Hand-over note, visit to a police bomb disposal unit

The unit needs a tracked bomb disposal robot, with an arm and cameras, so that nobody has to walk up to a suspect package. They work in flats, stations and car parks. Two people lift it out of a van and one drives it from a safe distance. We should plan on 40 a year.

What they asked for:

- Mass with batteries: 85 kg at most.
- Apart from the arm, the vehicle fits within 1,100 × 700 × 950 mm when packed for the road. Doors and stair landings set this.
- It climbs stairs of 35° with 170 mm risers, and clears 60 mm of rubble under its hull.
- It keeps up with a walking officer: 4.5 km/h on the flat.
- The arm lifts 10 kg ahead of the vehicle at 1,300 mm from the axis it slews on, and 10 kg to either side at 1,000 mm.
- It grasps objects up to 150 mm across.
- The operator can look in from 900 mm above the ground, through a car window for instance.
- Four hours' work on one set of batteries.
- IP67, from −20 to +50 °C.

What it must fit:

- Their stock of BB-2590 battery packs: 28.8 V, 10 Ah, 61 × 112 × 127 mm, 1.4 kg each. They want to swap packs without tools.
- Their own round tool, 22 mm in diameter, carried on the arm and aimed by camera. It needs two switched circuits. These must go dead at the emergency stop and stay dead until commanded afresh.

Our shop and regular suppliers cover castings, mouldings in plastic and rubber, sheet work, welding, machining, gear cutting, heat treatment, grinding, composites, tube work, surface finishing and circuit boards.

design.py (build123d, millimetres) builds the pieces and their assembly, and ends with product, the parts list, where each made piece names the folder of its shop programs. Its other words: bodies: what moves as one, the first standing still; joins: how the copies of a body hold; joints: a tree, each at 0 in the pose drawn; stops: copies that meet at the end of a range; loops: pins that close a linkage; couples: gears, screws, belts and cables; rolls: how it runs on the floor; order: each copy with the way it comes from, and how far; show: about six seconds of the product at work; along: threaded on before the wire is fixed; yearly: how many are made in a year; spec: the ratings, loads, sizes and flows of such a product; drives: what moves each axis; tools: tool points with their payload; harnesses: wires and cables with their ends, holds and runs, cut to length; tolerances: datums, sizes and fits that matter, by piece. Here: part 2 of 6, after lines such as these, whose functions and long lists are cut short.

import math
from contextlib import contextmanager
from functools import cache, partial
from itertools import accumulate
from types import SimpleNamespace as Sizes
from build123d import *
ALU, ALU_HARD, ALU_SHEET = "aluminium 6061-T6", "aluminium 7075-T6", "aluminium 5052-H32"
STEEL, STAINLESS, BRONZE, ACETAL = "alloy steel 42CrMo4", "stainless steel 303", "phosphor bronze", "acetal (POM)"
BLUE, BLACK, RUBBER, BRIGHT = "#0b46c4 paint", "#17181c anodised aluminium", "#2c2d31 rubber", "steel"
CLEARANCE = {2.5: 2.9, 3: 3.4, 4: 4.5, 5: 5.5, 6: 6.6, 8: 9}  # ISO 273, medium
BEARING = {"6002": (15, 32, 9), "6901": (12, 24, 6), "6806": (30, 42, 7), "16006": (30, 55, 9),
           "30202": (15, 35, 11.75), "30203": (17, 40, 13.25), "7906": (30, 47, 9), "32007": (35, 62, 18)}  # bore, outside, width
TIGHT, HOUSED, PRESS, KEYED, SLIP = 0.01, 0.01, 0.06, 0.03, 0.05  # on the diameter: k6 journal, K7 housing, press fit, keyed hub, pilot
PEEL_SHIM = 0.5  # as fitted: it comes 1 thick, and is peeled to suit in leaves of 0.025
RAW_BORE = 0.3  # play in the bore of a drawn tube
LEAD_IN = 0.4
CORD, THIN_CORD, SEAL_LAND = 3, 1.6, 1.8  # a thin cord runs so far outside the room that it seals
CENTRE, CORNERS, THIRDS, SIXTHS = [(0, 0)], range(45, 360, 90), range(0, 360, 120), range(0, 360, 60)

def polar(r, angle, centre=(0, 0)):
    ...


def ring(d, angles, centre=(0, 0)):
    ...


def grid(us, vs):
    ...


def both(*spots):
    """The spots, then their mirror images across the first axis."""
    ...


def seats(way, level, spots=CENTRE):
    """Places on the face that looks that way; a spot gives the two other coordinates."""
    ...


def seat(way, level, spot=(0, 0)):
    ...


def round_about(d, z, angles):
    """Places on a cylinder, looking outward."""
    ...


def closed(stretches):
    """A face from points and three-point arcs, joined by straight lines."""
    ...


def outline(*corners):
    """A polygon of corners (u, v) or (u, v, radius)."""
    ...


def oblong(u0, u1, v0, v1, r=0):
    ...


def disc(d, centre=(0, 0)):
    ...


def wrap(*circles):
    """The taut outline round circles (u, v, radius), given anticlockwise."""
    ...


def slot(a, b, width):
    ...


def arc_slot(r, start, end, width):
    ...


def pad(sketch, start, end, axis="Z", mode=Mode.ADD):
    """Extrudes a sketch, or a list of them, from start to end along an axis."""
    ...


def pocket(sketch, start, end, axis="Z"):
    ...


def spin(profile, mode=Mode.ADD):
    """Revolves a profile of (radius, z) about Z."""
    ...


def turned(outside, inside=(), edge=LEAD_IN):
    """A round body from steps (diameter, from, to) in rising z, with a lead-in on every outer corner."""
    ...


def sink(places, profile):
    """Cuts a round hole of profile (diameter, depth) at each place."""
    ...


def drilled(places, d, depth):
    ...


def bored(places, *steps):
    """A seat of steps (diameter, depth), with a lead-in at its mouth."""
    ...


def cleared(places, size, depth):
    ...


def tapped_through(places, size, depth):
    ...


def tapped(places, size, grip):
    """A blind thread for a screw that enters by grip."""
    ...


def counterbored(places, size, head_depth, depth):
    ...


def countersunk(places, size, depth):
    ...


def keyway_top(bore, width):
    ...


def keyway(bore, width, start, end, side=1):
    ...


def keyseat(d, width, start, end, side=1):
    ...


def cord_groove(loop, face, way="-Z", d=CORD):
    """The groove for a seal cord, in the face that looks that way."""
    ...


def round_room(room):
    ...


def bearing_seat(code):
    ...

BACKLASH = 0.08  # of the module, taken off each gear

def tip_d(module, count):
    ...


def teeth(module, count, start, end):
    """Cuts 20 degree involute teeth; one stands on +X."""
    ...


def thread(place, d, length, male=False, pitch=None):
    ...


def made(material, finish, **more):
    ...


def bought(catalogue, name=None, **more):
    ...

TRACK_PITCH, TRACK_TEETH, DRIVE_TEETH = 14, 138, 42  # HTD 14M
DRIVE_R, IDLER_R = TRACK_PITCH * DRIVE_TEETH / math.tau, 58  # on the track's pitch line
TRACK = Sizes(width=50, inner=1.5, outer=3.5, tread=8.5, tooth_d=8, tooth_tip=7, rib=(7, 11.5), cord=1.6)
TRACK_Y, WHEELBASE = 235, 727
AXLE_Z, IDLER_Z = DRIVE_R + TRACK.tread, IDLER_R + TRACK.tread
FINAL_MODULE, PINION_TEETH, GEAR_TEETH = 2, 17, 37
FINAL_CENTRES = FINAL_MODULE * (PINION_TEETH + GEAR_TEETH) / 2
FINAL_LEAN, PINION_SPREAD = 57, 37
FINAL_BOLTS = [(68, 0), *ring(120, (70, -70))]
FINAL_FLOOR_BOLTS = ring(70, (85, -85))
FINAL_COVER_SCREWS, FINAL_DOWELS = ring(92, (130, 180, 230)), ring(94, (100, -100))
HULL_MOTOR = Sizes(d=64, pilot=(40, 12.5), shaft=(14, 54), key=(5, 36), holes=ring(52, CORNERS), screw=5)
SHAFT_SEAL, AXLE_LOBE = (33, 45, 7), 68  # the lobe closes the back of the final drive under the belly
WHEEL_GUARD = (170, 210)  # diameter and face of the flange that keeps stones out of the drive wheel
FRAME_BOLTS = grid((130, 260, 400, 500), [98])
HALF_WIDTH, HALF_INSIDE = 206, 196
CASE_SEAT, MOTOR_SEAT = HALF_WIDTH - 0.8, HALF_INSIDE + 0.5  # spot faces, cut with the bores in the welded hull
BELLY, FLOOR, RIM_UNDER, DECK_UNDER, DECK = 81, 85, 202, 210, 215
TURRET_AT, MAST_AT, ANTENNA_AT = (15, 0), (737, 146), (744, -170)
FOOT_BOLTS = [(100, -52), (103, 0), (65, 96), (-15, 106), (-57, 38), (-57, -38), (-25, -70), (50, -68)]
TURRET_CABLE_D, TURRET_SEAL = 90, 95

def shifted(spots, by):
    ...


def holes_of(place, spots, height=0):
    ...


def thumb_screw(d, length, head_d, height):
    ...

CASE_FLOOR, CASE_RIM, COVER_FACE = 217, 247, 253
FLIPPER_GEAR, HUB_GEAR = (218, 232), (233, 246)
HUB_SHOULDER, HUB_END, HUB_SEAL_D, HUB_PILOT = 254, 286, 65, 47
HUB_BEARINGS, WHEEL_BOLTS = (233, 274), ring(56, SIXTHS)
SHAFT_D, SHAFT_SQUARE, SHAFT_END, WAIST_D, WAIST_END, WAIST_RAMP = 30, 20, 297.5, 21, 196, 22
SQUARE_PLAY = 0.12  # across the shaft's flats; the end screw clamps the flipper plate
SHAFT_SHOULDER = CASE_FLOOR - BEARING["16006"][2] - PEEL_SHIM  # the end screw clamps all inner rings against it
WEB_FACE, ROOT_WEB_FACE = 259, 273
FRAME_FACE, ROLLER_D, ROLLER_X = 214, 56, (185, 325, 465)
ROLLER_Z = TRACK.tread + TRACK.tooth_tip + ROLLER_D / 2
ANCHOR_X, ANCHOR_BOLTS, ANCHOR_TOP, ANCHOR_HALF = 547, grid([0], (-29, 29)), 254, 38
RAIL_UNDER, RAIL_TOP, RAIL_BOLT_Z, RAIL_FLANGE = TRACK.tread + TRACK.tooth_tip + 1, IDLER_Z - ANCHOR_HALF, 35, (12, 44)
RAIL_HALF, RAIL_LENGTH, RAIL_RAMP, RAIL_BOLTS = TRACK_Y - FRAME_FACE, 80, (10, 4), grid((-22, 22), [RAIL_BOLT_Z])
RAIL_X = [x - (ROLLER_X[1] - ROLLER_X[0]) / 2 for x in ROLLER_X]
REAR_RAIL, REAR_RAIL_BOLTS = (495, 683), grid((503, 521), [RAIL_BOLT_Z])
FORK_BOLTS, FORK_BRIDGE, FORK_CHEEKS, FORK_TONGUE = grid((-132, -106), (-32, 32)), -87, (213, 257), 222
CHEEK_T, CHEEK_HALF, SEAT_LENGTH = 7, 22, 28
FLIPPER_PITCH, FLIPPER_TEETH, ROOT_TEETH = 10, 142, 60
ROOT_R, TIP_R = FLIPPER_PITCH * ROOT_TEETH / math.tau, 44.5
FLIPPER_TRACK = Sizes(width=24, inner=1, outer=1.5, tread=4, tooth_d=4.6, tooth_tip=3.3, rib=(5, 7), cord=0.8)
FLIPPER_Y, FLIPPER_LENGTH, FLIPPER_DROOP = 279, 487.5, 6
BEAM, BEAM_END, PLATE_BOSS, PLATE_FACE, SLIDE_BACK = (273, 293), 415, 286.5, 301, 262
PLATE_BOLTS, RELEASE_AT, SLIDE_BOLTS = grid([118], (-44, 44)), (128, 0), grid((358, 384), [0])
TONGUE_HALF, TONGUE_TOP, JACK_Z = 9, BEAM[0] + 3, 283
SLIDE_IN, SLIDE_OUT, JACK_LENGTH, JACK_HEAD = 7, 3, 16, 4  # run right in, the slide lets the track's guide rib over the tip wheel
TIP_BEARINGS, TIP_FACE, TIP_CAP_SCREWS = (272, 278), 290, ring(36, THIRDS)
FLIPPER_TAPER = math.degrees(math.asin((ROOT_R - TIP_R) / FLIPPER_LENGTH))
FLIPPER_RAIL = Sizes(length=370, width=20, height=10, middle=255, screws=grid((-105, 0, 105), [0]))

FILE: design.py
BEAM_EDGE = ROOT_R - FLIPPER_TRACK.tooth_tip - 0.5 - FLIPPER_RAIL.height
RAIL_GROOVE_FLOOR = ROOT_R - FLIPPER_TRACK.rib[1] - 1.5 - BEAM_EDGE
FLIPPER_RAILS_AT = [Rot(0, 0, -s * FLIPPER_TAPER) * seat(way, s * BEAM_EDGE, (FLIPPER_RAIL.middle, FLIPPER_Y)) for way, s in (("+Y", 1), ("-Y", -1))]


def track_stations(big, small, centres, count, first, shift=0.0):
    """Evenly spaced places along a track's pitch line, +X outward; the first lies at that angle on the big wheel."""
    leave = math.degrees(math.acos((big - small) / centres))
    run = math.sqrt(centres ** 2 - (big - small) ** 2)
    big_arc, small_arc = big * math.radians(360 - 2 * leave), small * math.radians(2 * leave)
    length, stations = big_arc + small_arc + 2 * run, []
    for k in range(count):
        s = (big * math.radians(first - leave) + (k + shift) * length / count) % length
        if s < big_arc + run:
            bent = min(s, big_arc)
            stations.append(Rot(0, 0, leave + math.degrees(bent / big)) * Pos(big, s - bent))
        else:
            bent = min(s - big_arc - run, small_arc)
            stations.append(Pos(centres, 0) * Rot(0, 0, math.degrees(bent / small) - leave) * Pos(small, s - big_arc - run - bent))
    return stations


CORD_MARGIN = 2


def track_cord(t, big, small, centres):
    """The tension member, on the pitch line; its close turns are drawn as one ply"""
    outer, inner = (wrap((0, 0, big + side * t.cord / 2), (centres, 0, small + side * t.cord / 2)) for side in (1, -1))
    with BuildPart() as ply:
        pad(Face(outer.outer_wire(), [inner.outer_wire()]), CORD_MARGIN - t.width / 2, t.width / 2 - CORD_MARGIN)
    return ply.part


def rubber_track(t, big, small, centres, count, first, rows):
    band = lambda grow: wrap((0, 0, big + grow), (centres, 0, small + grow))
    stations = partial(track_stations, big, small, centres, count, first)
    half, r = t.width / 2, t.tooth_d / 2
    along = lambda form, shift=0: closed([[(at * Pos(*p)).position for p in stretch] for at in stations(shift) for stretch in form])
    tooth = [[(-t.inner, -r), (-t.tooth_tip, 0), (-t.inner, r)]] if t.tooth_tip - r < t.inner + 0.1 else \
        [[(-t.inner, -r)], [(r - t.tooth_tip, -r), (-t.tooth_tip, 0), (r - t.tooth_tip, r)], [(-t.inner, r)]]
    lug = [[p] for p in both((t.outer, -1.1 * r), (t.tread, -0.75 * r))]
    between = lambda outer, inner: Face(outer.outer_wire(), [inner.outer_wire()])
    ply = track_cord(t, big, small, centres)
    with BuildPart() as track:
        pad(between(band(0), along(tooth)), -half, half)
        # The core's winding noses carry the cord in every tooth gap, on both sides of the rib
        for side in (-1, 1):
            pocket([at * outline(*both((-t.inner - 0.5, -0.4 * r), (-t.cord / 4, -0.12 * r))) for at in stations(0.5)], side * (t.rib[0] / 2 + 1), side * (half - CORD_MARGIN - 0.5))
        pad(between(band(-0.5), band(-t.rib[1])), -t.rib[0] / 2, t.rib[0] / 2)  # guide rib
        for row in range(rows):
            pad(between(along(lug, row / rows), band(0)), t.width * row / rows - half, t.width * (row + 1) / rows - half)
        add(ply, mode=Mode.SUBTRACT)
    return track.part


TRACK_SLOPE = math.degrees(math.atan2(AXLE_Z - IDLER_Z, WHEELBASE))
MAIN_LOOP, FLIPPER_LOOP = (TRACK, DRIVE_R, IDLER_R, math.hypot(WHEELBASE, AXLE_Z - IDLER_Z)), (FLIPPER_TRACK, ROOT_R, TIP_R, FLIPPER_LENGTH)


# Each cord is wound under tension on the mould's toothed core, and lies on a nose in every tooth gap.
# The peak pull of 490 N stretches the main track's cord by 0.03% and the flipper track's by 0.1%
@bought("aramid cord 1.6 mm, RFL dipped, 28 turns wound at 150 N", material="aramid", finish="yellow plastic", grams=150)
def make_main_track_cord():
    return track_cord(*MAIN_LOOP)


@bought("aramid cord 0.8 mm, RFL dipped, 24 turns wound at 40 N", material="aramid", finish="yellow plastic", grams=24)
def make_flipper_track_cord():
    return track_cord(*FLIPPER_LOOP)


@made("rubber NR", RUBBER)
def make_main_track():
    return rubber_track(*MAIN_LOOP, TRACK_TEETH, 180 + TRACK_SLOPE, rows=2)


@made("rubber NR", RUBBER)
def make_flipper_track():
    return rubber_track(*FLIPPER_LOOP, FLIPPER_TEETH, 180 + FLIPPER_DROOP, rows=1)


PINIONS = ring(2 * FINAL_CENTRES, (-PINION_SPREAD, PINION_SPREAD))
JOURNAL, BUSH_SEAT = (24, 5), (27, 4.5)  # each pinion runs in two bushes, which keep its tooth force off the motor


def final_drive_outline():
    return wrap((0, 0, 51), (*FINAL_BOLTS[2], 9), (*PINIONS[0], 23), (*FINAL_BOLTS[0], 9), (*PINIONS[1], 23), (*FINAL_BOLTS[1], 9))


@made(ALU, BLACK)
def make_final_drive_case():
    seat_d, width = bearing_seat("16006")
    floor = CASE_FLOOR - CASE_SEAT
    with BuildPart() as case:
        pad(final_drive_outline(), CASE_SEAT, CASE_RIM)
        pad(disc(WHEEL_GUARD[0]), CASE_SEAT, WHEEL_GUARD[1])
        pocket([disc(82), *(disc(40, p) for p in PINIONS)], CASE_FLOOR, CASE_RIM)
        bored(seats("+Z", CASE_FLOOR), (seat_d, width), (49, floor))
        bored(seats("+Z", CASE_FLOOR, PINIONS), (BUSH_SEAT[0], floor))
        bored(seats("-Z", CASE_SEAT, PINIONS), (HULL_MOTOR.pilot[0], 4.5))
        bored(seats("+Z", CASE_RIM, FINAL_DOWELS), (4, 9))
        counterbored(seats("+Z", CASE_FLOOR, FINAL_FLOOR_BOLTS), 6, 6, floor)
        cleared(seats("+Z", CASE_RIM, FINAL_BOLTS), 6, CASE_RIM - CASE_SEAT)
        tapped(seats("+Z", CASE_RIM, FINAL_COVER_SCREWS), 4, 10)
    return case.part


@made(ALU, BLACK)
def make_final_drive_cover():
    thickness = COVER_FACE - CASE_RIM
    with BuildPart() as cover:
        pad(final_drive_outline(), CASE_RIM, COVER_FACE)
        bored(seats("+Z", COVER_FACE), (75, 5), (HUB_SEAL_D + 2, thickness))
        bored(seats("-Z", CASE_RIM, PINIONS), BUSH_SEAT)
        drilled(seats("-Z", CASE_RIM, FINAL_DOWELS), 4.05, 4.5)
        countersunk(seats("+Z", COVER_FACE, FINAL_BOLTS), 6, thickness)
        countersunk(seats("+Z", COVER_FACE, FINAL_COVER_SCREWS), 4, thickness)
    return cover.part


@made(BRONZE, "bronze")
def make_pinion_bush():
    flange = FLIPPER_GEAR[0] - CASE_FLOOR - 0.2
    with BuildPart() as bush:
        turned([(BUSH_SEAT[0] + PRESS, -4, 0), (29.5, 0, flange)], [(JOURNAL[0], -4, flange)], edge=0.3)
    return bush.part


@made(STEEL, BRIGHT)
def make_flipper_shaft():  # its ends are ground h6
    with BuildPart() as shaft:
        spin(both((0, SHAFT_END), (SHAFT_D / 2, SHAFT_END), (SHAFT_D / 2, SHAFT_SHOULDER), (SHAFT_SEAL[0] / 2, SHAFT_SHOULDER),
                  (SHAFT_SEAL[0] / 2, WAIST_END), (WAIST_D / 2, WAIST_END - WAIST_RAMP)))
        for end in (-1, 1):
            pocket([Rot(0, 0, a) * oblong((SHAFT_SQUARE - SQUARE_PLAY) / 2, 16, -16, 16) for a in range(0, 360, 90)], end * HUB_END, end * SHAFT_END)
            for side in (-1, 1):
                keyseat(SHAFT_D, 8, *sorted(end * z for z in FLIPPER_GEAR), side)
        tapped([seat("+Z", SHAFT_END), seat("-Z", -SHAFT_END)], 6, 11)
    return shaft.part


@made(STEEL, BRIGHT)
def make_flipper_gear():
    top = keyway_top(SHAFT_D, 8)
    with BuildPart() as gear:
        turned([(tip_d(FINAL_MODULE, GEAR_TEETH), *FLIPPER_GEAR)], [(SHAFT_D + KEYED, *FLIPPER_GEAR)])
        teeth(FINAL_MODULE, GEAR_TEETH, *FLIPPER_GEAR)
        pocket(oblong(-top, top, -4, 4), *FLIPPER_GEAR)
    return gear.part


PINION_LENGTH, PINION_FACE = HUB_GEAR[1] - FLIPPER_GEAR[0], 13
PINION_JOURNAL, PINION_ENDS = JOURNAL[0] - 0.1, (-JOURNAL[1], PINION_LENGTH + JOURNAL[1])


@made(STEEL, BRIGHT)
def make_final_pinion():
    with BuildPart() as pinion:
        turned([(PINION_JOURNAL, PINION_ENDS[0], 0), (tip_d(FINAL_MODULE, PINION_TEETH), 0, PINION_FACE), (28, PINION_FACE, PINION_LENGTH), (PINION_JOURNAL, PINION_LENGTH, PINION_ENDS[1])],
               [(HULL_MOTOR.shaft[0] + KEYED, *PINION_ENDS)])
        teeth(FINAL_MODULE, PINION_TEETH, 0, PINION_FACE)
        keyway(HULL_MOTOR.shaft[0], HULL_MOTOR.key[0], *PINION_ENDS)
    return pinion.part


@made(STEEL, BRIGHT)
def make_wheel_hub():
    seat_d, width = bearing_seat("6806")
    inner, outer = HUB_BEARINGS
    with BuildPart() as hub:
        turned([(tip_d(FINAL_MODULE, GEAR_TEETH), *HUB_GEAR), (HUB_SEAL_D, HUB_GEAR[1], HUB_SHOULDER), (HUB_PILOT - SLIP, HUB_SHOULDER, HUB_END)],
               [(seat_d, inner, inner + width), (39, inner + width, outer), (seat_d, outer, HUB_END)])
        teeth(FINAL_MODULE, GEAR_TEETH, *HUB_GEAR)
        tapped(seats("+Z", HUB_SHOULDER, WHEEL_BOLTS), 5, 6)
    return hub.part


@made(ALU, "aluminium")
def make_hub_spacer():
    length = HUB_BEARINGS[1] - HUB_BEARINGS[0] - BEARING["6806"][2]
    with BuildPart() as spacer:
        turned([(35, 0, length)], [(SHAFT_D + 0.1, 0, length)])
    return spacer.part


SLEEVE_START, SLEEVE_GLAND = HUB_BEARINGS[1] + BEARING["6806"][2], (32.4, 2)  # for an O-ring on the shaft


@made(STAINLESS, BRIGHT)
def make_seal_sleeve():
    (gland_d, depth), length = SLEEVE_GLAND, PLATE_BOSS - SLEEVE_START
    with BuildPart() as sleeve:
        turned([(35, 0, length)], [(gland_d, 0, depth), (SHAFT_D + 0.1, depth, length)], edge=0.3)
    return sleeve.part


def sprocket_grooves(t, pitch_r, count, middle):
    r, floor = t.tooth_d / 2 + 0.4, pitch_r - t.tooth_tip - 0.4
    groove = closed([[(pitch_r, r + 0.6)], [(floor + r, r), (floor, 0), (floor + r, -r)], [(pitch_r, -r - 0.6)]])
    pocket([Rot(0, 0, k * 360 / count) * groove for k in range(count)], middle - t.width / 2, middle + t.width / 2)


def grooved_rim(t, pitch_r, face_r, middle, start, end):
    """The steps of a rim with the groove for a track's guide rib."""
    half = t.rib[0] / 2 + 0.5
    return [(2 * face_r, start, middle - half), (2 * (pitch_r - t.rib[1] - 0.5), middle - half, middle + half), (2 * face_r, middle + half, end)]


def spoke_windows(inner, outer, r):
    window = outline((*polar(inner, -17), r), (*polar(outer, -23), r), (outer + 2, 0, 60), (*polar(outer, 23), r), (*polar(inner, 17), r))
    return [Rot(0, 0, a + 30) * window for a in SIXTHS]


@made(ALU, BLACK)
def make_drive_wheel():  # its web is closed against stones
    back = 2 * TRACK_Y - WEB_FACE
    with BuildPart() as wheel:
        turned(grooved_rim(TRACK, DRIVE_R, DRIVE_R - TRACK.inner, TRACK_Y, back, WEB_FACE),
               [(166, back, TRACK_Y - 7), (158, TRACK_Y - 7, HUB_SHOULDER), (HUB_PILOT, HUB_SHOULDER, WEB_FACE)])
        sprocket_grooves(TRACK, DRIVE_R, DRIVE_TEETH, TRACK_Y)
        cleared(seats("+Z", WEB_FACE, WHEEL_BOLTS), 5, WEB_FACE - HUB_SHOULDER)
    return wheel.part


@made(ALU, BLACK)
def make_root_wheel():
    back = 2 * FLIPPER_Y - TIP_FACE
    with BuildPart() as wheel:
        turned([(68, WEB_FACE, back), *grooved_rim(FLIPPER_TRACK, ROOT_R, ROOT_R - FLIPPER_TRACK.inner, FLIPPER_Y, back, TIP_FACE)],
               [(HUB_PILOT, WEB_FACE, ROOT_WEB_FACE), (172, ROOT_WEB_FACE, TIP_FACE)])
        sprocket_grooves(FLIPPER_TRACK, ROOT_R, ROOT_TEETH, FLIPPER_Y)
        pocket(spoke_windows(42, 80, 7), back, ROOT_WEB_FACE)
        cleared(seats("+Z", ROOT_WEB_FACE, WHEEL_BOLTS), 5, ROOT_WEB_FACE - WEB_FACE)
    return wheel.part


def track_frame(side):
    out, inward, thickness = ("+Y", "-Y", 8) if side > 0 else ("-Y", "+Y", 8)
    face = partial(seats, out, side * FRAME_FACE)
    with BuildPart() as frame:
        pad(outline((104, 110, 6), (104, 80, 20), (82, RAIL_FLANGE[1], 6), (82, 24, 6), (650, 24, 6), (650, 110, 6)), side * HALF_WIDTH, side * FRAME_FACE, "Y")
        windows = [oblong(a + 19, b - 19, RAIL_FLANGE[1], 86, 12) for a, b in zip((100, *ROLLER_X), ROLLER_X)]
        pocket([*windows, oblong(561, 638, 46, 86, 12)], side * HALF_WIDTH, side * FRAME_FACE, "Y")
        cleared(face(FRAME_BOLTS), 8, thickness)
        countersunk(seats(inward, side * HALF_WIDTH, grid(ROLLER_X, [ROLLER_Z])), 8, thickness)
        tapped_through(face(shifted(ANCHOR_BOLTS, (ANCHOR_X, IDLER_Z)) + shifted(FORK_BOLTS, (WHEELBASE, IDLER_Z))), 6, thickness)
        tapped_through(face([at for x in RAIL_X for at in shifted(RAIL_BOLTS, (x, 0))] + REAR_RAIL_BOLTS), 6, thickness)
    return frame.part


@made(ALU, BLACK)
def make_left_track_frame():
    return track_frame(-1)


@made(ALU, BLACK)
def make_right_track_frame():
    return track_frame(1)


def rail_sole(start, end, under=RAIL_UNDER, rise=RAIL_RAMP[1]):
    """The corners of a rail's running face, with a ramp at each end."""
    return (start, under + rise), (start + RAIL_RAMP[0], under, 10), (end - RAIL_RAMP[0], under, 10), (end, under + rise)


def rib_groove(start, end):
    half = TRACK.rib[0] / 2 + 1
    pocket(oblong(start, end, -half, half), RAIL_UNDER, TRACK.tread + TRACK.rib[1] + 2)


@made(ACETAL, "black plastic")
def make_slide_rail():  # y points away from the track frame
    ends, (thickness, top) = (-RAIL_LENGTH / 2, RAIL_LENGTH / 2), RAIL_FLANGE
    with BuildPart() as rail:
        pad(outline(*rail_sole(*ends), (ends[1], top, 10), (ends[0], top, 10)), -RAIL_HALF, RAIL_HALF, "Y")
        pocket(oblong(*ends, RAIL_TOP, top), thickness - RAIL_HALF, RAIL_HALF, "Y")
        rib_groove(*ends)
        cleared(seats("-Y", -RAIL_HALF, RAIL_BOLTS), 6, thickness)
    return rail.part


@made(ACETAL, "black plastic")
def make_rear_slide_rail():  # it bears on the tension anchor, and with its saddle on the idler fork
    (start, end), top = REAR_RAIL, IDLER_Z - CHEEK_HALF - 0.2
    with BuildPart() as rail:
        pad(outline(*rail_sole(start, end), (end, RAIL_TOP, 3), (664, top, 3), (640, top, 3), (632, RAIL_TOP, 5),
                    (529, RAIL_TOP, 5), (529, top, 3), (start, top, 3)), -RAIL_HALF, RAIL_HALF, "Y")
        for side in (-1, 1):  # room for the fork's tongue, on either side of the robot
            pocket(oblong(565, end + 10, 24, top + 10, 4), side * (TRACK_Y - FORK_TONGUE - 0.5), side * RAIL_HALF, "Y")
        rib_groove(start, end)
        cleared(seats("+Y", RAIL_HALF, REAR_RAIL_BOLTS), 6, 2 * RAIL_HALF)
    return rail.part


ROLLER_ENDS, AXLE_D = (FRAME_FACE + 0.3, 2 * TRACK_Y - FRAME_FACE - 0.3), 15


@made(ACETAL, "black plastic")
def make_road_roller():
    with BuildPart() as roller:
        turned(grooved_rim(TRACK, ROLLER_D / 2 + TRACK.tooth_tip, ROLLER_D / 2, TRACK_Y, *ROLLER_ENDS), [(AXLE_D, *ROLLER_ENDS)])
    return roller.part


@made(STAINLESS, BRIGHT)
def make_roller_axle():
    head = 2 * TRACK_Y - FRAME_FACE
    with BuildPart() as axle:
        turned([(AXLE_D - 0.1, FRAME_FACE, head), (21, head, head + 3)])
        tapped(seats("-Z", FRAME_FACE), 8, 12)
    return axle.part


@made(ALU, BLACK)
def make_tension_anchor():
    with BuildPart() as anchor:
        pad(oblong(-12, 12, -ANCHOR_HALF, ANCHOR_HALF, 4), FRAME_FACE, ANCHOR_TOP)
        counterbored(seats("+Z", ANCHOR_TOP, ANCHOR_BOLTS), 6, 7, ANCHOR_TOP - FRAME_FACE)
        tapped_through(seats("+X", 12, [(0, TRACK_Y)]), 12, 24)
    return anchor.part


@made(ALU, BLACK)
def make_jack_seat():
    with BuildPart() as cup:
        turned([(12 + PRESS, -10, 0), (40, 0, SEAT_LENGTH - 8), (26, SEAT_LENGTH - 8, SEAT_LENGTH)])
        drilled(seats("+Z", SEAT_LENGTH), 13, 6)
    return cup.part


@made(ALU, BLACK)
def make_idler_fork():
    inner, outer = FORK_CHEEKS
    cheek = lambda start: outline(*both((start, CHEEK_HALF), (20, CHEEK_HALF, 20)))
    with BuildPart() as fork:
        pad(cheek(FORK_BRIDGE), FRAME_FACE, outer + CHEEK_T)
        pad(cheek(-68), inner - CHEEK_T + 0.5, FRAME_FACE)
        pad(outline(*both((FORK_BRIDGE, 23, 3), (-146, 23, 4), (-146, 42, 6), (-68, 42, 10), (-68, CHEEK_HALF, 3), (-62, CHEEK_HALF))), FRAME_FACE, FORK_TONGUE)
        pocket(oblong(-60, 40, inner, outer, 7), -CHEEK_HALF, CHEEK_HALF, "Y")
        pocket([slot((x - 4, y), (x + 8, y), CLEARANCE[6]) for x, y in FORK_BOLTS], FRAME_FACE, FORK_TONGUE)
        countersunk([seat("+Z", outer + CHEEK_T), seat("-Z", inner - CHEEK_T + 0.5)], 8, CHEEK_T)
        bored(seats("-X", FORK_BRIDGE, [(0, TRACK_Y)]), (12, 27))
    return fork.part


IDLER_ENDS = (FORK_CHEEKS[0] + 1, FORK_CHEEKS[1] - 1)


@made(ALU, BLACK)
def make_idler_wheel():
    seat_d, width = bearing_seat("6002")
    a, b = IDLER_ENDS
    with BuildPart() as wheel:
        turned(grooved_rim(TRACK, IDLER_R, IDLER_R - TRACK.tooth_tip, TRACK_Y, a, b), [(seat_d, a, a + width), (28, a + width, b - width), (seat_d, b - width, b)])
        drilled(seats("+Z", b, ring(62, range(30, 360, 60))), 24, b - a)
    return wheel.part


@made(STAINLESS, BRIGHT)
def make_idler_axle():
    bore, _, width = BEARING["6002"]
    a, b = IDLER_ENDS[0] + width, IDLER_ENDS[1] - width
    with BuildPart() as axle:
        turned([(bore + TIGHT, FORK_CHEEKS[0], a), (19, a, b), (bore + TIGHT, b, FORK_CHEEKS[1])])
        tapped([seat("-Z", FORK_CHEEKS[0]), seat("+Z", FORK_CHEEKS[1])], 8, 10)
    return axle.part


@made(ALU_HARD, BLACK)
def make_flipper_plate():
    half, thickness = SHAFT_SQUARE / 2, PLATE_FACE - BEAM[1]
    with BuildPart() as plate:
        pad(wrap((0, 0, 28), (136, -56, 6), (136, 56, 6)), BEAM[1], PLATE_FACE)
        chamfer(plate.edges().group_by(Axis.Z)[-1], 1.5)
        pad(disc(44), PLATE_BOSS, BEAM[1])
        drilled(seats("+Z", PLATE_FACE), 37, 3)
        pocket(oblong(-half, half, -half, half), PLATE_BOSS, PLATE_FACE)
        countersunk(seats("+Z", PLATE_FACE, PLATE_BOLTS), 8, thickness)
        cleared(seats("+Z", PLATE_FACE, [RELEASE_AT]), 8, thickness)
    return plate.part


@made(ALU, BLACK)
def make_shaft_cap():
    with BuildPart() as cap:
        turned([(36, 0, 5)])
        countersunk(seats("+Z", 5), 6, 5)
    return cap.part


@bought("fluted thumb screw M8x20, head 32", grams=22, finish="#a81830 plastic", threads=[thread(Location(), 8, 20, True)])
def make_flipper_knob():
    return thumb_screw(8, 20, 32, 13)


@made(ALU, BLACK)
def make_flipper_beam():
    taper = math.radians(FLIPPER_TAPER)
    edge = lambda x, margin=0: (BEAM_EDGE - margin - x * math.sin(taper)) / math.cos(taper)
    windows = [outline((a, s * spine, 8.5), (b, s * spine, 8.5), (b, s * edge(b, 6), 8.5), (a, s * edge(a, 6), 8.5))
               for a, b, spine in ((139, 232, 3), (240, 333, 3), (341, 407, 15)) for s in (-1, 1)]
    windows += [disc(22, (121, s * 22)) for s in (-1, 1)]
    with BuildPart() as beam:
        pad(outline(*both((104, edge(104), 3), (BEAM_END, edge(BEAM_END), 3))), *BEAM)
        pocket(windows, *BEAM)
        pocket(oblong(342, BEAM_END + 10, -TONGUE_HALF - SLIP, TONGUE_HALF + SLIP, 5), BEAM[0], TONGUE_TOP)  # guides the tip slide
        pocket([slot((x - SLIDE_IN, y), (x + SLIDE_OUT, y), CLEARANCE[6]) for x, y in SLIDE_BOLTS], *BEAM)
        pocket([slot((x - SLIDE_IN, y), (x + SLIDE_OUT, y), 12) for x, y in SLIDE_BOLTS], BEAM[1] - 10, BEAM[1])
        tapped_through(seats("+Z", BEAM[1], [*PLATE_BOLTS, RELEASE_AT]), 8, BEAM[1] - BEAM[0])
        tapped(seats("+X", BEAM_END, [(0, JACK_Z)]), 6, JACK_LENGTH)
        tapped_through([hole for at in FLIPPER_RAILS_AT for hole in holes_of(at, FLIPPER_RAIL.screws)], 3, 7)
    return beam.part


@made(ACETAL, "black plastic")
def make_flipper_rail():
    end, half, top, groove = FLIPPER_RAIL.length / 2, FLIPPER_RAIL.width / 2, FLIPPER_RAIL.height, FLIPPER_TRACK.rib[0] / 2 + 1.6
    with BuildPart() as rail:
        pad(outline(*rail_sole(-end, end, top, -RAIL_RAMP[1]), (end, 0), (-end, 0)), -half, half, "Y")
        pocket(oblong(-end, end, -groove, groove), RAIL_GROOVE_FLOOR, top)
        countersunk(seats("+Z", RAIL_GROOVE_FLOOR, FLIPPER_RAIL.screws), 3, top)
    return rail.part


@made(ALU_HARD, BLACK)
def make_tip_slide():
    with BuildPart() as slide:
        pad(outline(*both((350, 16, 4), (FLIPPER_LENGTH + 16, 16, 15))), SLIDE_BACK, 269)
        pad(oblong(350, 437, -16, 16, 4), 269, BEAM[0])
        pad(oblong(BEAM_END + SLIDE_IN + JACK_HEAD, 437, -16, 16, 4), BEAM[0], 289)
        pad(disc(15, (FLIPPER_LENGTH, 0)), 269, TIP_BEARINGS[0])
        pad(oblong(350, 410, -TONGUE_HALF, TONGUE_HALF, 5), BEAM[0], TONGUE_TOP - 0.2)
        tapped_through(seats("+Z", TONGUE_TOP, SLIDE_BOLTS), 6, TONGUE_TOP - SLIDE_BACK)
        countersunk(seats("-Z", SLIDE_BACK, [(FLIPPER_LENGTH, 0)]), 6, TIP_BEARINGS[0] - SLIDE_BACK)
    return slide.part


TIP_BEARING_END = TIP_BEARINGS[1] + BEARING["6901"][2]


@made(STAINLESS, BRIGHT)
def make_tip_axle():
    with BuildPart() as axle:
        turned([(BEARING["6901"][0] + TIGHT, TIP_BEARINGS[0], TIP_BEARING_END), (15, TIP_BEARING_END, TIP_BEARING_END + 3)])
        tapped_through(seats("-Z", TIP_BEARINGS[0]), 6, 15)
    return axle.part


@made(ALU, BLACK)
def make_tip_wheel():
    with BuildPart() as wheel:
        turned(grooved_rim(FLIPPER_TRACK, TIP_R, TIP_R - FLIPPER_TRACK.tooth_tip, FLIPPER_Y, 270, TIP_FACE),
               [(21, 270, TIP_BEARINGS[0]), (bearing_seat("6901")[0], TIP_BEARINGS[0], TIP_FACE)])
        drilled(seats("+Z", TIP_FACE, ring(52, range(30, 360, 60))), 18, 20)
        tapped(seats("+Z", TIP_FACE, TIP_CAP_SCREWS), 3, 7)
    return wheel.part


@made(ALU, BLACK)
def make_tip_cap():
    with BuildPart() as cap:
        turned([(BEARING["6901"][1] - SLIP, TIP_BEARING_END, TIP_FACE), (80, TIP_FACE, TIP_FACE + 3)])
        drilled(seats("-Z", TIP_BEARING_END), 20, 5)
        countersunk(seats("+Z", TIP_FACE + 3, TIP_CAP_SCREWS), 3, 3)
    return cap.part


# ---------------------------------------------------------------- worm gears
# Z is the output axis; the worm lies along X below it, with the motor toward -X.
# The large gear serves turret and shoulder
# At the rated 275 and 150 Nm two throated teeth share 5.7 and 5.0 kN, along lines. By ISO 14521 the flanks see 515 and 640 MPa
# of the 900 that the bronze bears for 1500 hours at this speed, and the roots 48 MPa of 100.
# The hardened worms' flanks are lapped and polished to Ra 0.2 in place of thread grinding
# The wheels' teeth are polished too, and run in polyglycol grease: 10 000 lifts at rated load wear about 0.1 of the 0.9 allowed.
# The grease is a stiff one, NLGI 2, packed round worm and wheel: the back bearings are open to the encoders and cables.
LARGE = Sizes(
    name="Large", module=3, teeth=32, face=22, worm_d=27, centres=61.5, threaded=20, collar=(20.5, 33), worm_bearing="30203", worm_room=35, thrust_ring=24,
    radius=69, half=62, back=-42, front=34, cap_face=40, spigot=26, room_d=108, cap_screw=(5, 12), cap_screws=ring(123, SIXTHS),
    bearing="32007", bearings=(-30, 13), shoulder_d=54, seal=(42, 55, 7), bore=20, key=(10, 25), key_sides=(1, -1), nut=(44, 8), magnet_d=61,
    flange=(41, 51), flange_d=70, bolts=ring(54, range(30, 360, 60)), dowels=ring(54, (60, 120, 240, 300)),
    back_screw=6, back_screws=ring(120, range(30, 360, 60)), end_screws=ring(66, CORNERS),
    motor=Sizes(d=42, pilot=(18, 2), shaft=(10, 55), key=(3, 28), holes=ring(27, CORNERS), screw=4),
    motor_face=20, mount_face=8, lead_at=(22, -10), lead_d=5.2, tube=(56, 52), tube_bore=52, tube_play=RAW_BORE, tube_start=8)
SMALL = Sizes(
    name="Small", module=3, teeth=20, face=20, worm_d=24, centres=42, threaded=14, collar=(17.6, 20.5), worm_bearing="30202", worm_room=32, thrust_ring=21,
    radius=41, half=41, back=-33, front=28, cap_face=33, spigot=16, room_d=68, cap_screw=(3, 10), cap_screws=ring(74, SIXTHS),
    bearing="7906", bearings=(-20, 16), shoulder_d=42, seal=(35, 45, 5), bore=18, key=(8, 25), key_sides=(1, -1), nut=(35, 6), magnet_d=43,
    flange=(34, 42), flange_d=58, bolts=ring(44, CORNERS), dowels=ring(46, range(0, 360, 90)),
    back_screw=3, back_screws=[*ring(75, (0, 60, 120, 180)), (-34, -65), (34, -65)], end_screws=ring(51, CORNERS),
    motor=Sizes(d=42, pilot=(13, 2), shaft=(9, 39), key=(3, 25), holes=ring(22, CORNERS), screw=4),
    motor_face=8, mount_face=52, lead_at=(24.6, 0), lead_d=9, tube=(64, 60.6), tube_bore=60, tube_play=SLIP, tube_start=22)
# At peak torque a worm's tapered bearing takes 7.1 or 6.3 kN of thrust: 7.6 and 6.9 kN equivalent, of static ratings of 18.6 and 14.6.
WORM_WALL, WORM_SPIGOT, WORM_SEAT_DEPTH, THRUST_RING_T, WORM_CAP_T, NUT_PITCH = 29, 5, 20, 1.5, 5, 1.5
CASE_DOWELS, CASE_DOWEL_D = ring(120, (0, 180)), 6
TUBE_SCREW_ANGLES = (67.5, 112.5, 247.5, 292.5)
BACK_COVER_HEIGHT, CAP_SEAL, RIB_GAPS, RIB_LENGTH = 12, 3.5, (-24, -10, 4), 16


def room_floor(g):
    return g.bearings[0] + BEARING[g.bearing][2]


def back_floor(g):
    return g.bearings[0] - 2


def read_head_at(g):
    return Pos(0, g.magnet_d / 2 + 4.5, back_floor(g)) * Rot(0, 180, 0)


READ_HEAD_SCREWS = grid((-7, 7), [0])


def case_outline(g):
    low = -g.centres - WORM_WALL
    if g.half == g.radius:
        return wrap((0, 0, g.radius), (2 - g.half, low + 2, 2), (g.half - 2, low + 2, 2))
    waist = -math.sqrt(g.radius ** 2 - g.half ** 2)
    return closed([[(g.half, waist), (0, g.radius), (-g.half, waist)], [(-g.half, low)], [(g.half, low)]])


def cable_room():
    return wrap((0, 0, 32), (-12, -41, 13), (12, -41, 13))


def worm_case(g):
    seat_d, width = bearing_seat(g.bearing)
    ends = shifted(g.end_screws, (-g.centres, 0))
    with BuildPart() as case:
        pad(case_outline(g), g.back, g.front)
        bored(seats("+Z", g.front), (g.room_d, g.front - room_floor(g)))
        bored(seats("+Z", room_floor(g)), (seat_d, width), (g.shoulder_d, width + 2))
        bored([seat("+X", g.half, (-g.centres, 0)), seat("-X", -g.half, (-g.centres, 0))], (bearing_seat(g.worm_bearing)[0], WORM_SEAT_DEPTH), (g.worm_room, g.half))
        if g is LARGE:
            fillet([e for e in case.edges().filter_by(Axis.Z) if e.length > g.front - g.back - 1 and -g.centres < e.center().Y < 0], 12)
            for side, end in ((-1, g.back), (1, g.front)):
                pocket(oblong(-80, 80, -100, 80) - disc(2 * g.radius), side * WORM_WALL, end)
            pocket(oblong(-46, 46, -120, -85, 11), g.back, g.front)
            pocket(arc_slot(46, -30, 205, 14), room_floor(g), back_floor(g) + 4)
            pocket(disc(104), g.back, back_floor(g))
            pocket(slot((-26, -45), (-20, -45), 20), g.back, -17.5)
            bored(seats("-Z", g.back, CASE_DOWELS), (CASE_DOWEL_D, 10))
        else:
            pocket(cable_room(), g.back, back_floor(g))
            flat = -g.centres - WORM_WALL
            pocket([slot((flat - 5, z), (flat, z), 8) for z in RIB_GAPS], -g.half, RIB_LENGTH - g.half, "X")
        drilled(seats("-X", -g.half, [(-g.centres - g.lead_at[1], -g.lead_at[0])]), g.lead_d, g.half - 22)
        tapped(seats("+Z", g.front, g.cap_screws), g.cap_screw[0], 6)
        tapped(seats("-Z", g.back, g.back_screws), g.back_screw, 10 if g is LARGE else 5)
        tapped(seats("+X", g.half, ends) + seats("-X", -g.half, ends), 5, 8)
        tapped(holes_of(read_head_at(g), READ_HEAD_SCREWS), 2.5, 4)
    return case.part


def sealed_spigot(bore, play, start, seal, end):
    """The steps of a spigot whose O-ring of 2 is squeezed by a fifth."""
    return [(bore - play, start, seal - 1.35), (bore - 3.2, seal - 1.35, seal + 1.35), (bore - play, seal + 1.35, end)]


def bearing_cap(g):
    seat_d, width = bearing_seat(g.bearing)
    start, floor, seal = g.bearings[1], g.bearings[1] + width + PEEL_SHIM, g.cap_face - g.seal[2]
    boss = [(seat_d + 10, start, g.spigot)] if start < g.spigot else []
    with BuildPart() as cap:
        turned([*boss, *sealed_spigot(g.room_d, SLIP, g.spigot, g.front - CAP_SEAL, g.front), (2 * g.radius, g.front, g.cap_face)],
               [(seat_d, start, floor), (min(g.shoulder_d, g.seal[1] - 3), floor, seal), (g.seal[1], seal, g.cap_face)])
        countersunk(seats("+Z", g.cap_face, g.cap_screws), g.cap_screw[0], g.cap_face - g.front)
    return cap.part


def shaft_thread(g):
    return [thread(Pos(0, 0, g.bearings[0] - 1), BEARING[g.bearing][0], g.nut[1] - 1, True, NUT_PITCH)]


def output_shaft(g):
    d, _, width = BEARING[g.bearing]
    end, relief, shoulder = g.bearings[0] - g.nut[1], g.bearings[0] - 1, g.bearings[1] + width
    with BuildPart() as shaft:
        turned([(d, end, relief), (d - 2.4, relief, relief + 3), (d + TIGHT, relief + 3, shoulder), (g.seal[0], shoulder, g.flange[0]), (g.flange_d - SLIP, *g.flange)],
               [(g.bore, end, g.flange[1])])
        for side in g.key_sides:
            keyseat(d, g.key[0], room_floor(g), g.bearings[1], side)
        tapped_through(seats("+Z", g.flange[1], g.bolts), 6, g.flange[1] - g.flange[0])
        drilled(seats("+Z", g.flange[1], g.dowels), 5, g.flange[1] - g.flange[0])
    return shaft.part


def wheel_d(g):
    return tip_d(g.module, g.teeth)


def throat_radius(g):
    return g.worm_d / 2 + 1.25 * g.module

def wheel_flank(g, z, y, side):
    """The point of a gap on +X that the worm touches at height z, with its flank y in front of its own axis."""
    r, rise, slope, pitch_r = math.hypot(y, z), g.module / 2, math.tan(math.radians(20)), g.worm_d / 2
    edge = rise * math.atan2(z, y) + side * (g.module * (math.pi / 2 + BACKLASH) / 2 + (pitch_r - r) * slope)
    touch = (y - pitch_r) / (rise * z / r ** 2 + side * slope * y / r)
    return Vector(g.centres - y, touch, z).rotate(Axis.Z, math.degrees((edge - touch) / (g.centres - pitch_r)))


def wheel_gap(g, z, over=0.9):
    """The section of a tooth gap at height z, carried on over the rim."""
    deepest, root = (math.sqrt(r ** 2 - z ** 2) for r in (g.worm_d / 2 + g.module, throat_radius(g)))
    top, flanks = wheel_d(g) / 2 + over, []
    for side in (-1, 1):
        y = deepest
        while math.hypot(*tuple(wheel_flank(g, z, y, side))[:2]) < top:
            y -= 0.005
        flanks.append([wheel_flank(g, z, at, side) for at in (deepest, (deepest + 2 * y) / 3, y)])
    feet = [[Vector(*polar(g.centres - root, math.degrees(math.atan2(f[0].Y, f[0].X))), z)] for f in flanks]
    return [feet[0], flanks[0], flanks[1][::-1], feet[1]]


def throated_teeth(g):
    """The gaps are the envelope of the turning worm: they wrap round it, and bear along lines."""
    sections = []
    for k in range(-4, 5):
        (a,), rising, falling, (b,) = wheel_gap(g, k * (g.face + 0.6) / 8)
        sections.append(Wire([Edge.make_line(a, rising[0]), Edge.make_three_point_arc(*rising), Edge.make_line(rising[2], falling[0]),
                              Edge.make_three_point_arc(*falling), Edge.make_line(falling[2], b), Edge.make_line(b, a)]))
    gap = Solid.make_loft(sections)
    add([Rot(0, 0, (k + 0.5) * 360 / g.teeth) * gap for k in range(g.teeth)], mode=Mode.SUBTRACT)


def wheel_blank(g):
    d, half, ends = BEARING[g.bearing][0], g.face / 2, (room_floor(g), g.bearings[1])
    hub = [(46, half, ends[1])] if g is LARGE else [(44, half, ends[1] - 1), (38, ends[1] - 1, ends[1])]
    with BuildPart() as blank:
        turned([(hub[-1][0], ends[0], -half), (wheel_d(g), -half, half), *hub], [(d + 0.1, *ends)])
        if g is LARGE:
            drilled(seats("+Z", half, ring(65, range(18, 360, 36))), 10, g.face)
            for side in (-1, 1):
                pocket(disc(78) - disc(52), side * (half - 5), side * half)
    return blank.part


def worm_wheel(g):  # centrifugally cast CuSn12Ni2
    blank = wheel_blank(g)
    with BuildPart() as wheel:
        add(blank)
        throated_teeth(g)
        for side in g.key_sides:
            keyway(BEARING[g.bearing][0], g.key[0], room_floor(g), g.bearings[1], side)
    return wheel.part


def worm_keyway(g):
    return g.motor.shaft[1] - g.motor_face - WORM_SPIGOT


def worm_shoulder(g):
    return g.half - WORM_SPIGOT - BEARING[g.worm_bearing][2] - THRUST_RING_T


def worm_gap(g, r):
    """The width of the worm's groove at radius r."""
    return g.module * (math.pi / 2 + BACKLASH) + (2 * r - g.worm_d) * math.tan(math.radians(20))


def worm_blank(g):
    journal, shoulder, end = BEARING[g.worm_bearing][0] + TIGHT, worm_shoulder(g), g.half - WORM_SPIGOT
    half = [(g.worm_d - 2.5 * g.module - 0.4, g.threaded, g.collar[1]), (g.collar[0], g.collar[1], shoulder), (journal, shoulder, end)]
    with BuildPart() as blank:
        turned([*((d, -b, -a) for d, a, b in reversed(half)), (g.worm_d + 2 * g.module, -g.threaded, g.threaded), *half])
        drilled(seats("-Z", -end), g.motor.shaft[0] + KEYED, worm_keyway(g) + 3)
    return blank.part


def worm(g):
    lead, root, top, end = math.pi * g.module, g.worm_d / 2 - 1.25 * g.module, g.worm_d / 2 + 1.1 * g.module, g.half - WORM_SPIGOT
    section = Plane.XZ * outline(*both((root, worm_gap(g, root) / 2), (top, worm_gap(g, top) / 2)))
    turn = Solid.sweep(section, Wire([Edge.make_helix(lead, lead, g.worm_d / 2)]), is_frenet=True)
    count, blank = math.ceil(g.threaded / lead + 0.5), worm_blank(g)
    with BuildPart() as screw_shaft:
        add(blank, rotation=(0, 0, 100))
        for k in range(-count, count):
            add(Pos(0, 0, k * lead) * turn, mode=Mode.SUBTRACT, clean=False)
        keyway(g.motor.shaft[0], g.motor.key[0], -end, worm_keyway(g) - end)
    return screw_shaft.part


def nut_thread(g):
    return [thread(Pos(0, 0, g.nut[1]), BEARING[g.bearing][0], g.nut[1], pitch=NUT_PITCH)]


def shaft_nut(g):
    d, height = g.nut
    with BuildPart() as nut:
        turned([(d, 0, height)], [(BEARING[g.bearing][0], 0, height)])
        pocket(oblong(-d, d, -2.5, 2.5), height - 1.5, height)  # for a face spanner
    return nut.part


def end_flange():
    return oblong(-WORM_WALL, WORM_WALL, -WORM_WALL, WORM_WALL, 5)


def worm_cap(g):
    d = BEARING[g.worm_bearing][1]
    with BuildPart() as cap:
        turned([(d - SLIP, PEEL_SHIM - WORM_SPIGOT, 0)], [(d - 5, PEEL_SHIM - WORM_SPIGOT, 0)], edge=0)
        chamfer(cap.edges().group_by(Axis.Z)[0].sort_by(SortBy.RADIUS)[-1], LEAD_IN)
        pad(end_flange() if g is LARGE else oblong(-27, 27, -27, 27, 5), 0, WORM_CAP_T)
        cleared(seats("+Z", WORM_CAP_T, g.end_screws), 5, WORM_CAP_T)
    return cap.part


def tube_screws(g, z, d=None):
    return round_about(d or g.tube[0], z, TUBE_SCREW_ANGLES if g is SMALL else (22.5, 112.5, 202.5, 292.5))


TUBE_SCREW_EDGE = 7


def motor_mount(g):
    d, tube_seat, m = BEARING[g.worm_bearing][1], g.tube[1] - g.tube_play, g.motor
    nose, hollow = (d - SLIP, -WORM_SPIGOT, 0), [(d - 5, -WORM_SPIGOT, 0), (m.pilot[0], 0, g.motor_face)]
    with BuildPart() as mount:
        if g is LARGE:
            turned([nose, (80, 0, g.tube_start), (tube_seat, g.tube_start, g.motor_face)], hollow)
            pocket(disc(90) - end_flange(), 0, g.tube_start)
        else:
            turned([nose, (61, 0, 13), (68, 13, g.tube_start), (tube_seat, g.tube_start, g.mount_face)], [*hollow, (m.d + 0.6, g.motor_face, g.mount_face)])
        cleared(seats("+Z", g.mount_face, g.end_screws), 5, g.mount_face)
        cleared(seats("-Z", 0, m.holes), m.screw, g.motor_face)
        drilled(seats("-Z", 0, [g.lead_at]), g.lead_d, max(g.mount_face, g.motor_face))
        pins = tube_screws(g, g.tube_start + TUBE_SCREW_EDGE, g.tube[1])
        if g is LARGE:
            tapped(pins, 4, 6)
        else:
            tapped_through(pins, 4, 10)
    return mount.part


@made(ALU, BLACK)
def make_large_worm_case():
    return worm_case(LARGE)


@made(ALU, BLACK)
def make_small_worm_case():
    return worm_case(SMALL)


@made(ALU, BLACK)
def make_large_bearing_cap():
    return bearing_cap(LARGE)


@made(ALU, BLACK)
def make_small_bearing_cap():
    return bearing_cap(SMALL)


@made(STEEL, BRIGHT, threads=shaft_thread(LARGE))
def make_large_output_shaft():
    return output_shaft(LARGE)


@made(STEEL, BRIGHT, threads=shaft_thread(SMALL))
def make_small_output_shaft():
    return output_shaft(SMALL)


@made(BRONZE, "bronze")
def make_large_worm_wheel():
    return worm_wheel(LARGE)


@made(BRONZE, "bronze")
def make_small_worm_wheel():
    return worm_wheel(SMALL)


@made(STEEL, BRIGHT)
def make_large_worm():
    return worm(LARGE)


@made(STEEL, BRIGHT)
def make_small_worm():
    return worm(SMALL)


@made(STAINLESS, BRIGHT, threads=nut_thread(LARGE))
def make_large_shaft_nut():
    return shaft_nut(LARGE)


@made(STAINLESS, BRIGHT, threads=nut_thread(SMALL))
def make_small_shaft_nut():
    return shaft_nut(SMALL)


@made(ALU, BLACK)
def make_large_worm_cap():
    return worm_cap(LARGE)


@made(ALU, BLACK)
def make_small_worm_cap():
    return worm_cap(SMALL)


@made(ALU, BLACK)
def make_large_motor_mount():
    return motor_mount(LARGE)


@made(ALU, BLACK)
def make_small_motor_mount():
    return motor_mount(SMALL)


GEAR_BACK_SEAL = round_room(cable_room()), SMALL.back, "+Z", THIN_CORD


@made(ALU, BLACK)
def make_gear_back_cover():
    top = SMALL.back - BACK_COVER_HEIGHT
    with BuildPart() as cover:
        pad(case_outline(SMALL), top, SMALL.back)
        chamfer(cover.edges().group_by(Axis.Z)[0], 0.7)
        pad(disc(62), top - 5, top)
        chamfer(cover.edges().group_by(Axis.Z)[0], 2)
        pocket(cable_room(), top + 2, SMALL.back)
        pocket(disc(54), top - 3, SMALL.back)
        cord_groove(*GEAR_BACK_SEAL)
        cleared(seats("-Z", top, SMALL.back_screws), 3, BACK_COVER_HEIGHT)
    return cover.part


@bought("absolute magnetic encoder read head 3.3 V, SSI on RS-422", grams=4, finish="black plastic")
def make_read_head():
    with BuildPart() as head:
        pad(oblong(-10, 10, -4, 4, 1), 0, 6)
        cleared(seats("+Z", 6, READ_HEAD_SCREWS), 2.5, 6)
        pocket(oblong(-3.7, 3.7, -1.6, 1.6), 3.5, 6)  # JST SH socket
    return head.part


# The end cap's O-ring passes the screw holes in a wider mouth, and a cone then leads it into the bore (ISO 3601-2)
TUBE_MOUTH, TUBE_MOUTH_DEPTH, SEAL_LEAD_ANGLE = 53.2, 10, 20
SEAL_LEAD_END = TUBE_MOUTH_DEPTH + (TUBE_MOUTH - LARGE.tube_bore) / 2 / math.tan(math.radians(SEAL_LEAD_ANGLE))


def motor_tube(g, length):
    with BuildPart() as tube:
        turned([(g.tube[0], 0, length)], [(g.tube_bore, 0, length)], edge=0)
        if g is SMALL:  # it carries the arm, on bored seats
            bored([seat("-Z", 0), seat("+Z", length)], (g.tube[1], COLLAR_SPIGOT + 1))
        else:
            sink(seats("+Z", length), [(TUBE_MOUTH + 2 * LEAD_IN, 0), (TUBE_MOUTH, LEAD_IN), (TUBE_MOUTH, TUBE_MOUTH_DEPTH), (g.tube_bore, SEAL_LEAD_END)])
        cleared(tube_screws(g, TUBE_SCREW_EDGE) + tube_screws(g, length - TUBE_SCREW_EDGE), 4, 4)
    return tube.part


TURRET_TUBE, SHOULDER_TUBE, ARM_MOTOR_TUBE = 198, 262, 187
END_CAP_SEAL, END_CAP_PLAY = -13.7, 0.1


@made(ALU, BLACK)
def make_turret_motor_tube():
    return motor_tube(LARGE, TURRET_TUBE)


@made(ALU, BLACK)
def make_shoulder_motor_tube():
    return motor_tube(LARGE, SHOULDER_TUBE)


@made(ALU, BLACK)
def make_arm_motor_tube():
    return motor_tube(SMALL, ARM_MOTOR_TUBE)


@made(ALU, BLACK)
def make_tube_end_cap():
    with BuildPart() as cap:
        turned([*sealed_spigot(LARGE.tube[1], LARGE.tube_play, -17, END_CAP_SEAL, -TUBE_MOUTH_DEPTH), (TUBE_MOUTH - END_CAP_PLAY, -TUBE_MOUTH_DEPTH, 0), (LARGE.tube[0] + 3, 0, 6)])
        drilled(seats("-Z", -17), 31, 20)
        tapped(tube_screws(LARGE, -TUBE_SCREW_EDGE, TUBE_MOUTH), 4, 6.6)
    return cap.part


# ---------------------------------------------------------------- turret and shoulder
# The turret's pieces have x forward and y to the left, with z from the ground.
FOOT_TOP, TURRET_MOTOR_SKEW = DECK + 10, -7.5
TURRET_WORM_Z = FOOT_TOP - LARGE.back
TURRET_FLANGE = TURRET_WORM_Z + LARGE.flange[1]
NECK_TOP, BRACKET_FLOOR, BRACKET_TOP, BRACKET_HALF, BRACKET_CHEEK = 338, 355, 496, 40, 10
BRACKET_BACK, BRACKET_FRONT, BRACKET_LEAN, BRACKET_COVER_T = -14, 69, 16, 3
BRACKET_BROW = BRACKET_FRONT - (BRACKET_TOP - BRACKET_FLOOR) * math.tan(math.radians(BRACKET_LEAN))
SHOULDER_Z, DISC_FACE = 448, -24
SHOULDER_Y = DISC_FACE + LARGE.back
CHEEK_X, CHEEK_INSIDE = BRACKET_HALF - BRACKET_CHEEK / 2, BRACKET_HALF - BRACKET_CHEEK
BRACKET_BOLTS, DISC_BOLTS, BRACKET_ROOM, NECK_BORE = grid((-18, 18), (0, 48)), (372, 425, 478), (365, 488), 22
SLANT = Pos(0, BRACKET_FRONT, BRACKET_FLOOR) * Rot(BRACKET_LEAN - 90, 0, 0) * Rot(0, 0, 180)  # y runs up the slanted face
SLANT_SCREWS = grid((-36, 36), (14, 73, 132))
TURRET_CASE_BOLTS = ring(120, [a + TURRET_MOTOR_SKEW for a in range(30, 360, 60)], TURRET_AT)
FOOT_DOWELS = [Pos(*TURRET_AT, FOOT_TOP) * Rot(0, 0, TURRET_MOTOR_SKEW) * Pos(*at) for at in CASE_DOWELS]
NECK_DOWELS, DISC_DOWELS = grid((-CHEEK_X, CHEEK_X), [24]), grid((-CHEEK_X, CHEEK_X), (385, 465))
DOWEL_SLOT_PLAY, DOWEL_SLOT_LENGTH = 0.02, {5: 6, 6: 8}
DRIVER_HOLES = seats("+Z", BRACKET_TOP, [at for at in BRACKET_BOLTS if at[1] < BRACKET_BROW])  # over the bolts under the roof


def dowel_seats(piece, hole, slotted, d, depth):
    """One dowel of a pair stands in a reamed hole. The other bears on the flanks of a slot that points at it"""
    width, length = d + DOWEL_SLOT_PLAY, DOWEL_SLOT_LENGTH[d]
    bored([hole], (d, depth))
    extrude(slotted * slot(*ring(length - width, (0, 180)), width), -depth, mode=Mode.SUBTRACT)
    chamfer(piece.edges(Select.LAST).group_by(slotted.z_axis)[-1], LEAD_IN)


@made(ALU, BLACK)
def make_turret_foot():
    with BuildPart() as foot:
        pad(outline((-70, -48, 10), (-24, -88, 14), (114, -70, 10), (114, 62, 10), (76, 108, 12), (-26, 119, 12), (-70, 48, 10)), DECK, FOOT_TOP)
        chamfer(foot.edges().group_by(Axis.Z)[-1], 2)
        drilled(seats("+Z", FOOT_TOP, [TURRET_AT]), TURRET_CABLE_D, 10)
        cord_groove(disc(TURRET_SEAL + CORD, TURRET_AT), DECK)
        cleared(seats("+Z", FOOT_TOP, FOOT_BOLTS), 8, 10)
        countersunk(seats("-Z", DECK, TURRET_CASE_BOLTS), 6, 10)
        dowel_seats(foot, *FOOT_DOWELS, CASE_DOWEL_D, FOOT_TOP - DECK)
    return foot.part


@made(ALU, BLACK)
def make_turret_neck():
    with BuildPart() as neck:
        pad(disc(78), TURRET_FLANGE - 9, NECK_TOP)
        pad(outline((-BRACKET_HALF, -40, 26), (BRACKET_HALF, -40, 26), (BRACKET_HALF, BRACKET_FRONT + 2, 3), (-BRACKET_HALF, BRACKET_FRONT + 2, 3)), NECK_TOP, BRACKET_FLOOR)
        bored(seats("-Z", TURRET_FLANGE - 9), (LARGE.flange_d, 9))
        drilled(seats("+Z", BRACKET_FLOOR), NECK_BORE, BRACKET_FLOOR - TURRET_FLANGE)
        counterbored(seats("+Z", BRACKET_FLOOR, LARGE.bolts), 6, 17, BRACKET_FLOOR - TURRET_FLANGE)
        drilled(seats("-Z", TURRET_FLANGE, LARGE.dowels), 5.1, 6)
        tapped(seats("+Z", BRACKET_FLOOR, BRACKET_BOLTS), 6, 10)
        bored(seats("+Z", BRACKET_FLOOR, NECK_DOWELS), (5, 7))
    return neck.part


@made(ALU, BLACK)
def make_shoulder_bracket():
    floor, sill = partial(seats, "+Z", BRACKET_ROOM[0]), BRACKET_ROOM[0] - BRACKET_FLOOR
    with BuildPart() as bracket:
        pad(outline((BRACKET_BACK, BRACKET_FLOOR), (BRACKET_FRONT, BRACKET_FLOOR), (BRACKET_BROW, BRACKET_TOP, 4), (BRACKET_BACK, BRACKET_TOP)), -BRACKET_HALF, BRACKET_HALF, "X")
        pocket(oblong(-CHEEK_INSIDE, CHEEK_INSIDE, *BRACKET_ROOM, 6.5), BRACKET_BACK, BRACKET_FRONT, "Y")
        drilled(floor(), NECK_BORE, sill)
        cleared(floor(BRACKET_BOLTS), 6, sill)
        tapped_through(DRIVER_HOLES, 12, 9)
        dowel_seats(bracket, *seats("-Z", BRACKET_FLOOR, NECK_DOWELS), 5, 7)
        bored(seats("-Y", BRACKET_BACK, DISC_DOWELS), (5, 7))
        tapped(seats("-Y", BRACKET_BACK, grid((-CHEEK_X, CHEEK_X), DISC_BOLTS)), 5, 10)
        tapped(holes_of(SLANT, SLANT_SCREWS), 3, 6)
    return bracket.part


@made(ALU, BLACK)
def make_shoulder_disc():
    r = LARGE.radius - 2
    waist = SHOULDER_Z - math.sqrt(r ** 2 - BRACKET_HALF ** 2)
    with BuildPart() as plate:
        pad(closed([[(BRACKET_HALF, waist), (0, SHOULDER_Z + r), (-BRACKET_HALF, waist)], [(-BRACKET_HALF, BRACKET_FLOOR)], [(BRACKET_HALF, BRACKET_FLOOR)]]),
            DISC_FACE, BRACKET_BACK, "Y")
        pocket(slot((0, SHOULDER_Z + 20), (0, SHOULDER_Z - 20), 52), DISC_FACE, BRACKET_BACK, "Y")
        cleared(seats("+Y", BRACKET_BACK, shifted(LARGE.back_screws, (0, SHOULDER_Z))), 6, 10)
        countersunk(seats("-Y", DISC_FACE, grid((-CHEEK_X, CHEEK_X), DISC_BOLTS)), 5, 10)
        bored(seats("+Y", BRACKET_BACK, DISC_DOWELS), (5, 10))
        dowel_seats(plate, *seats("-Y", DISC_FACE, shifted(CASE_DOWELS, (0, SHOULDER_Z))), CASE_DOWEL_D, BRACKET_BACK - DISC_FACE)
    return plate.part


SHOULDER_BOARD_AT = Pos(0, 74) * Rot(0, 180, 90)  # on the cover
SHOULDER_SEAL = round_room(oblong(-CHEEK_INSIDE, CHEEK_INSIDE, 10, 139, 6)), 0, "-Z", THIN_CORD
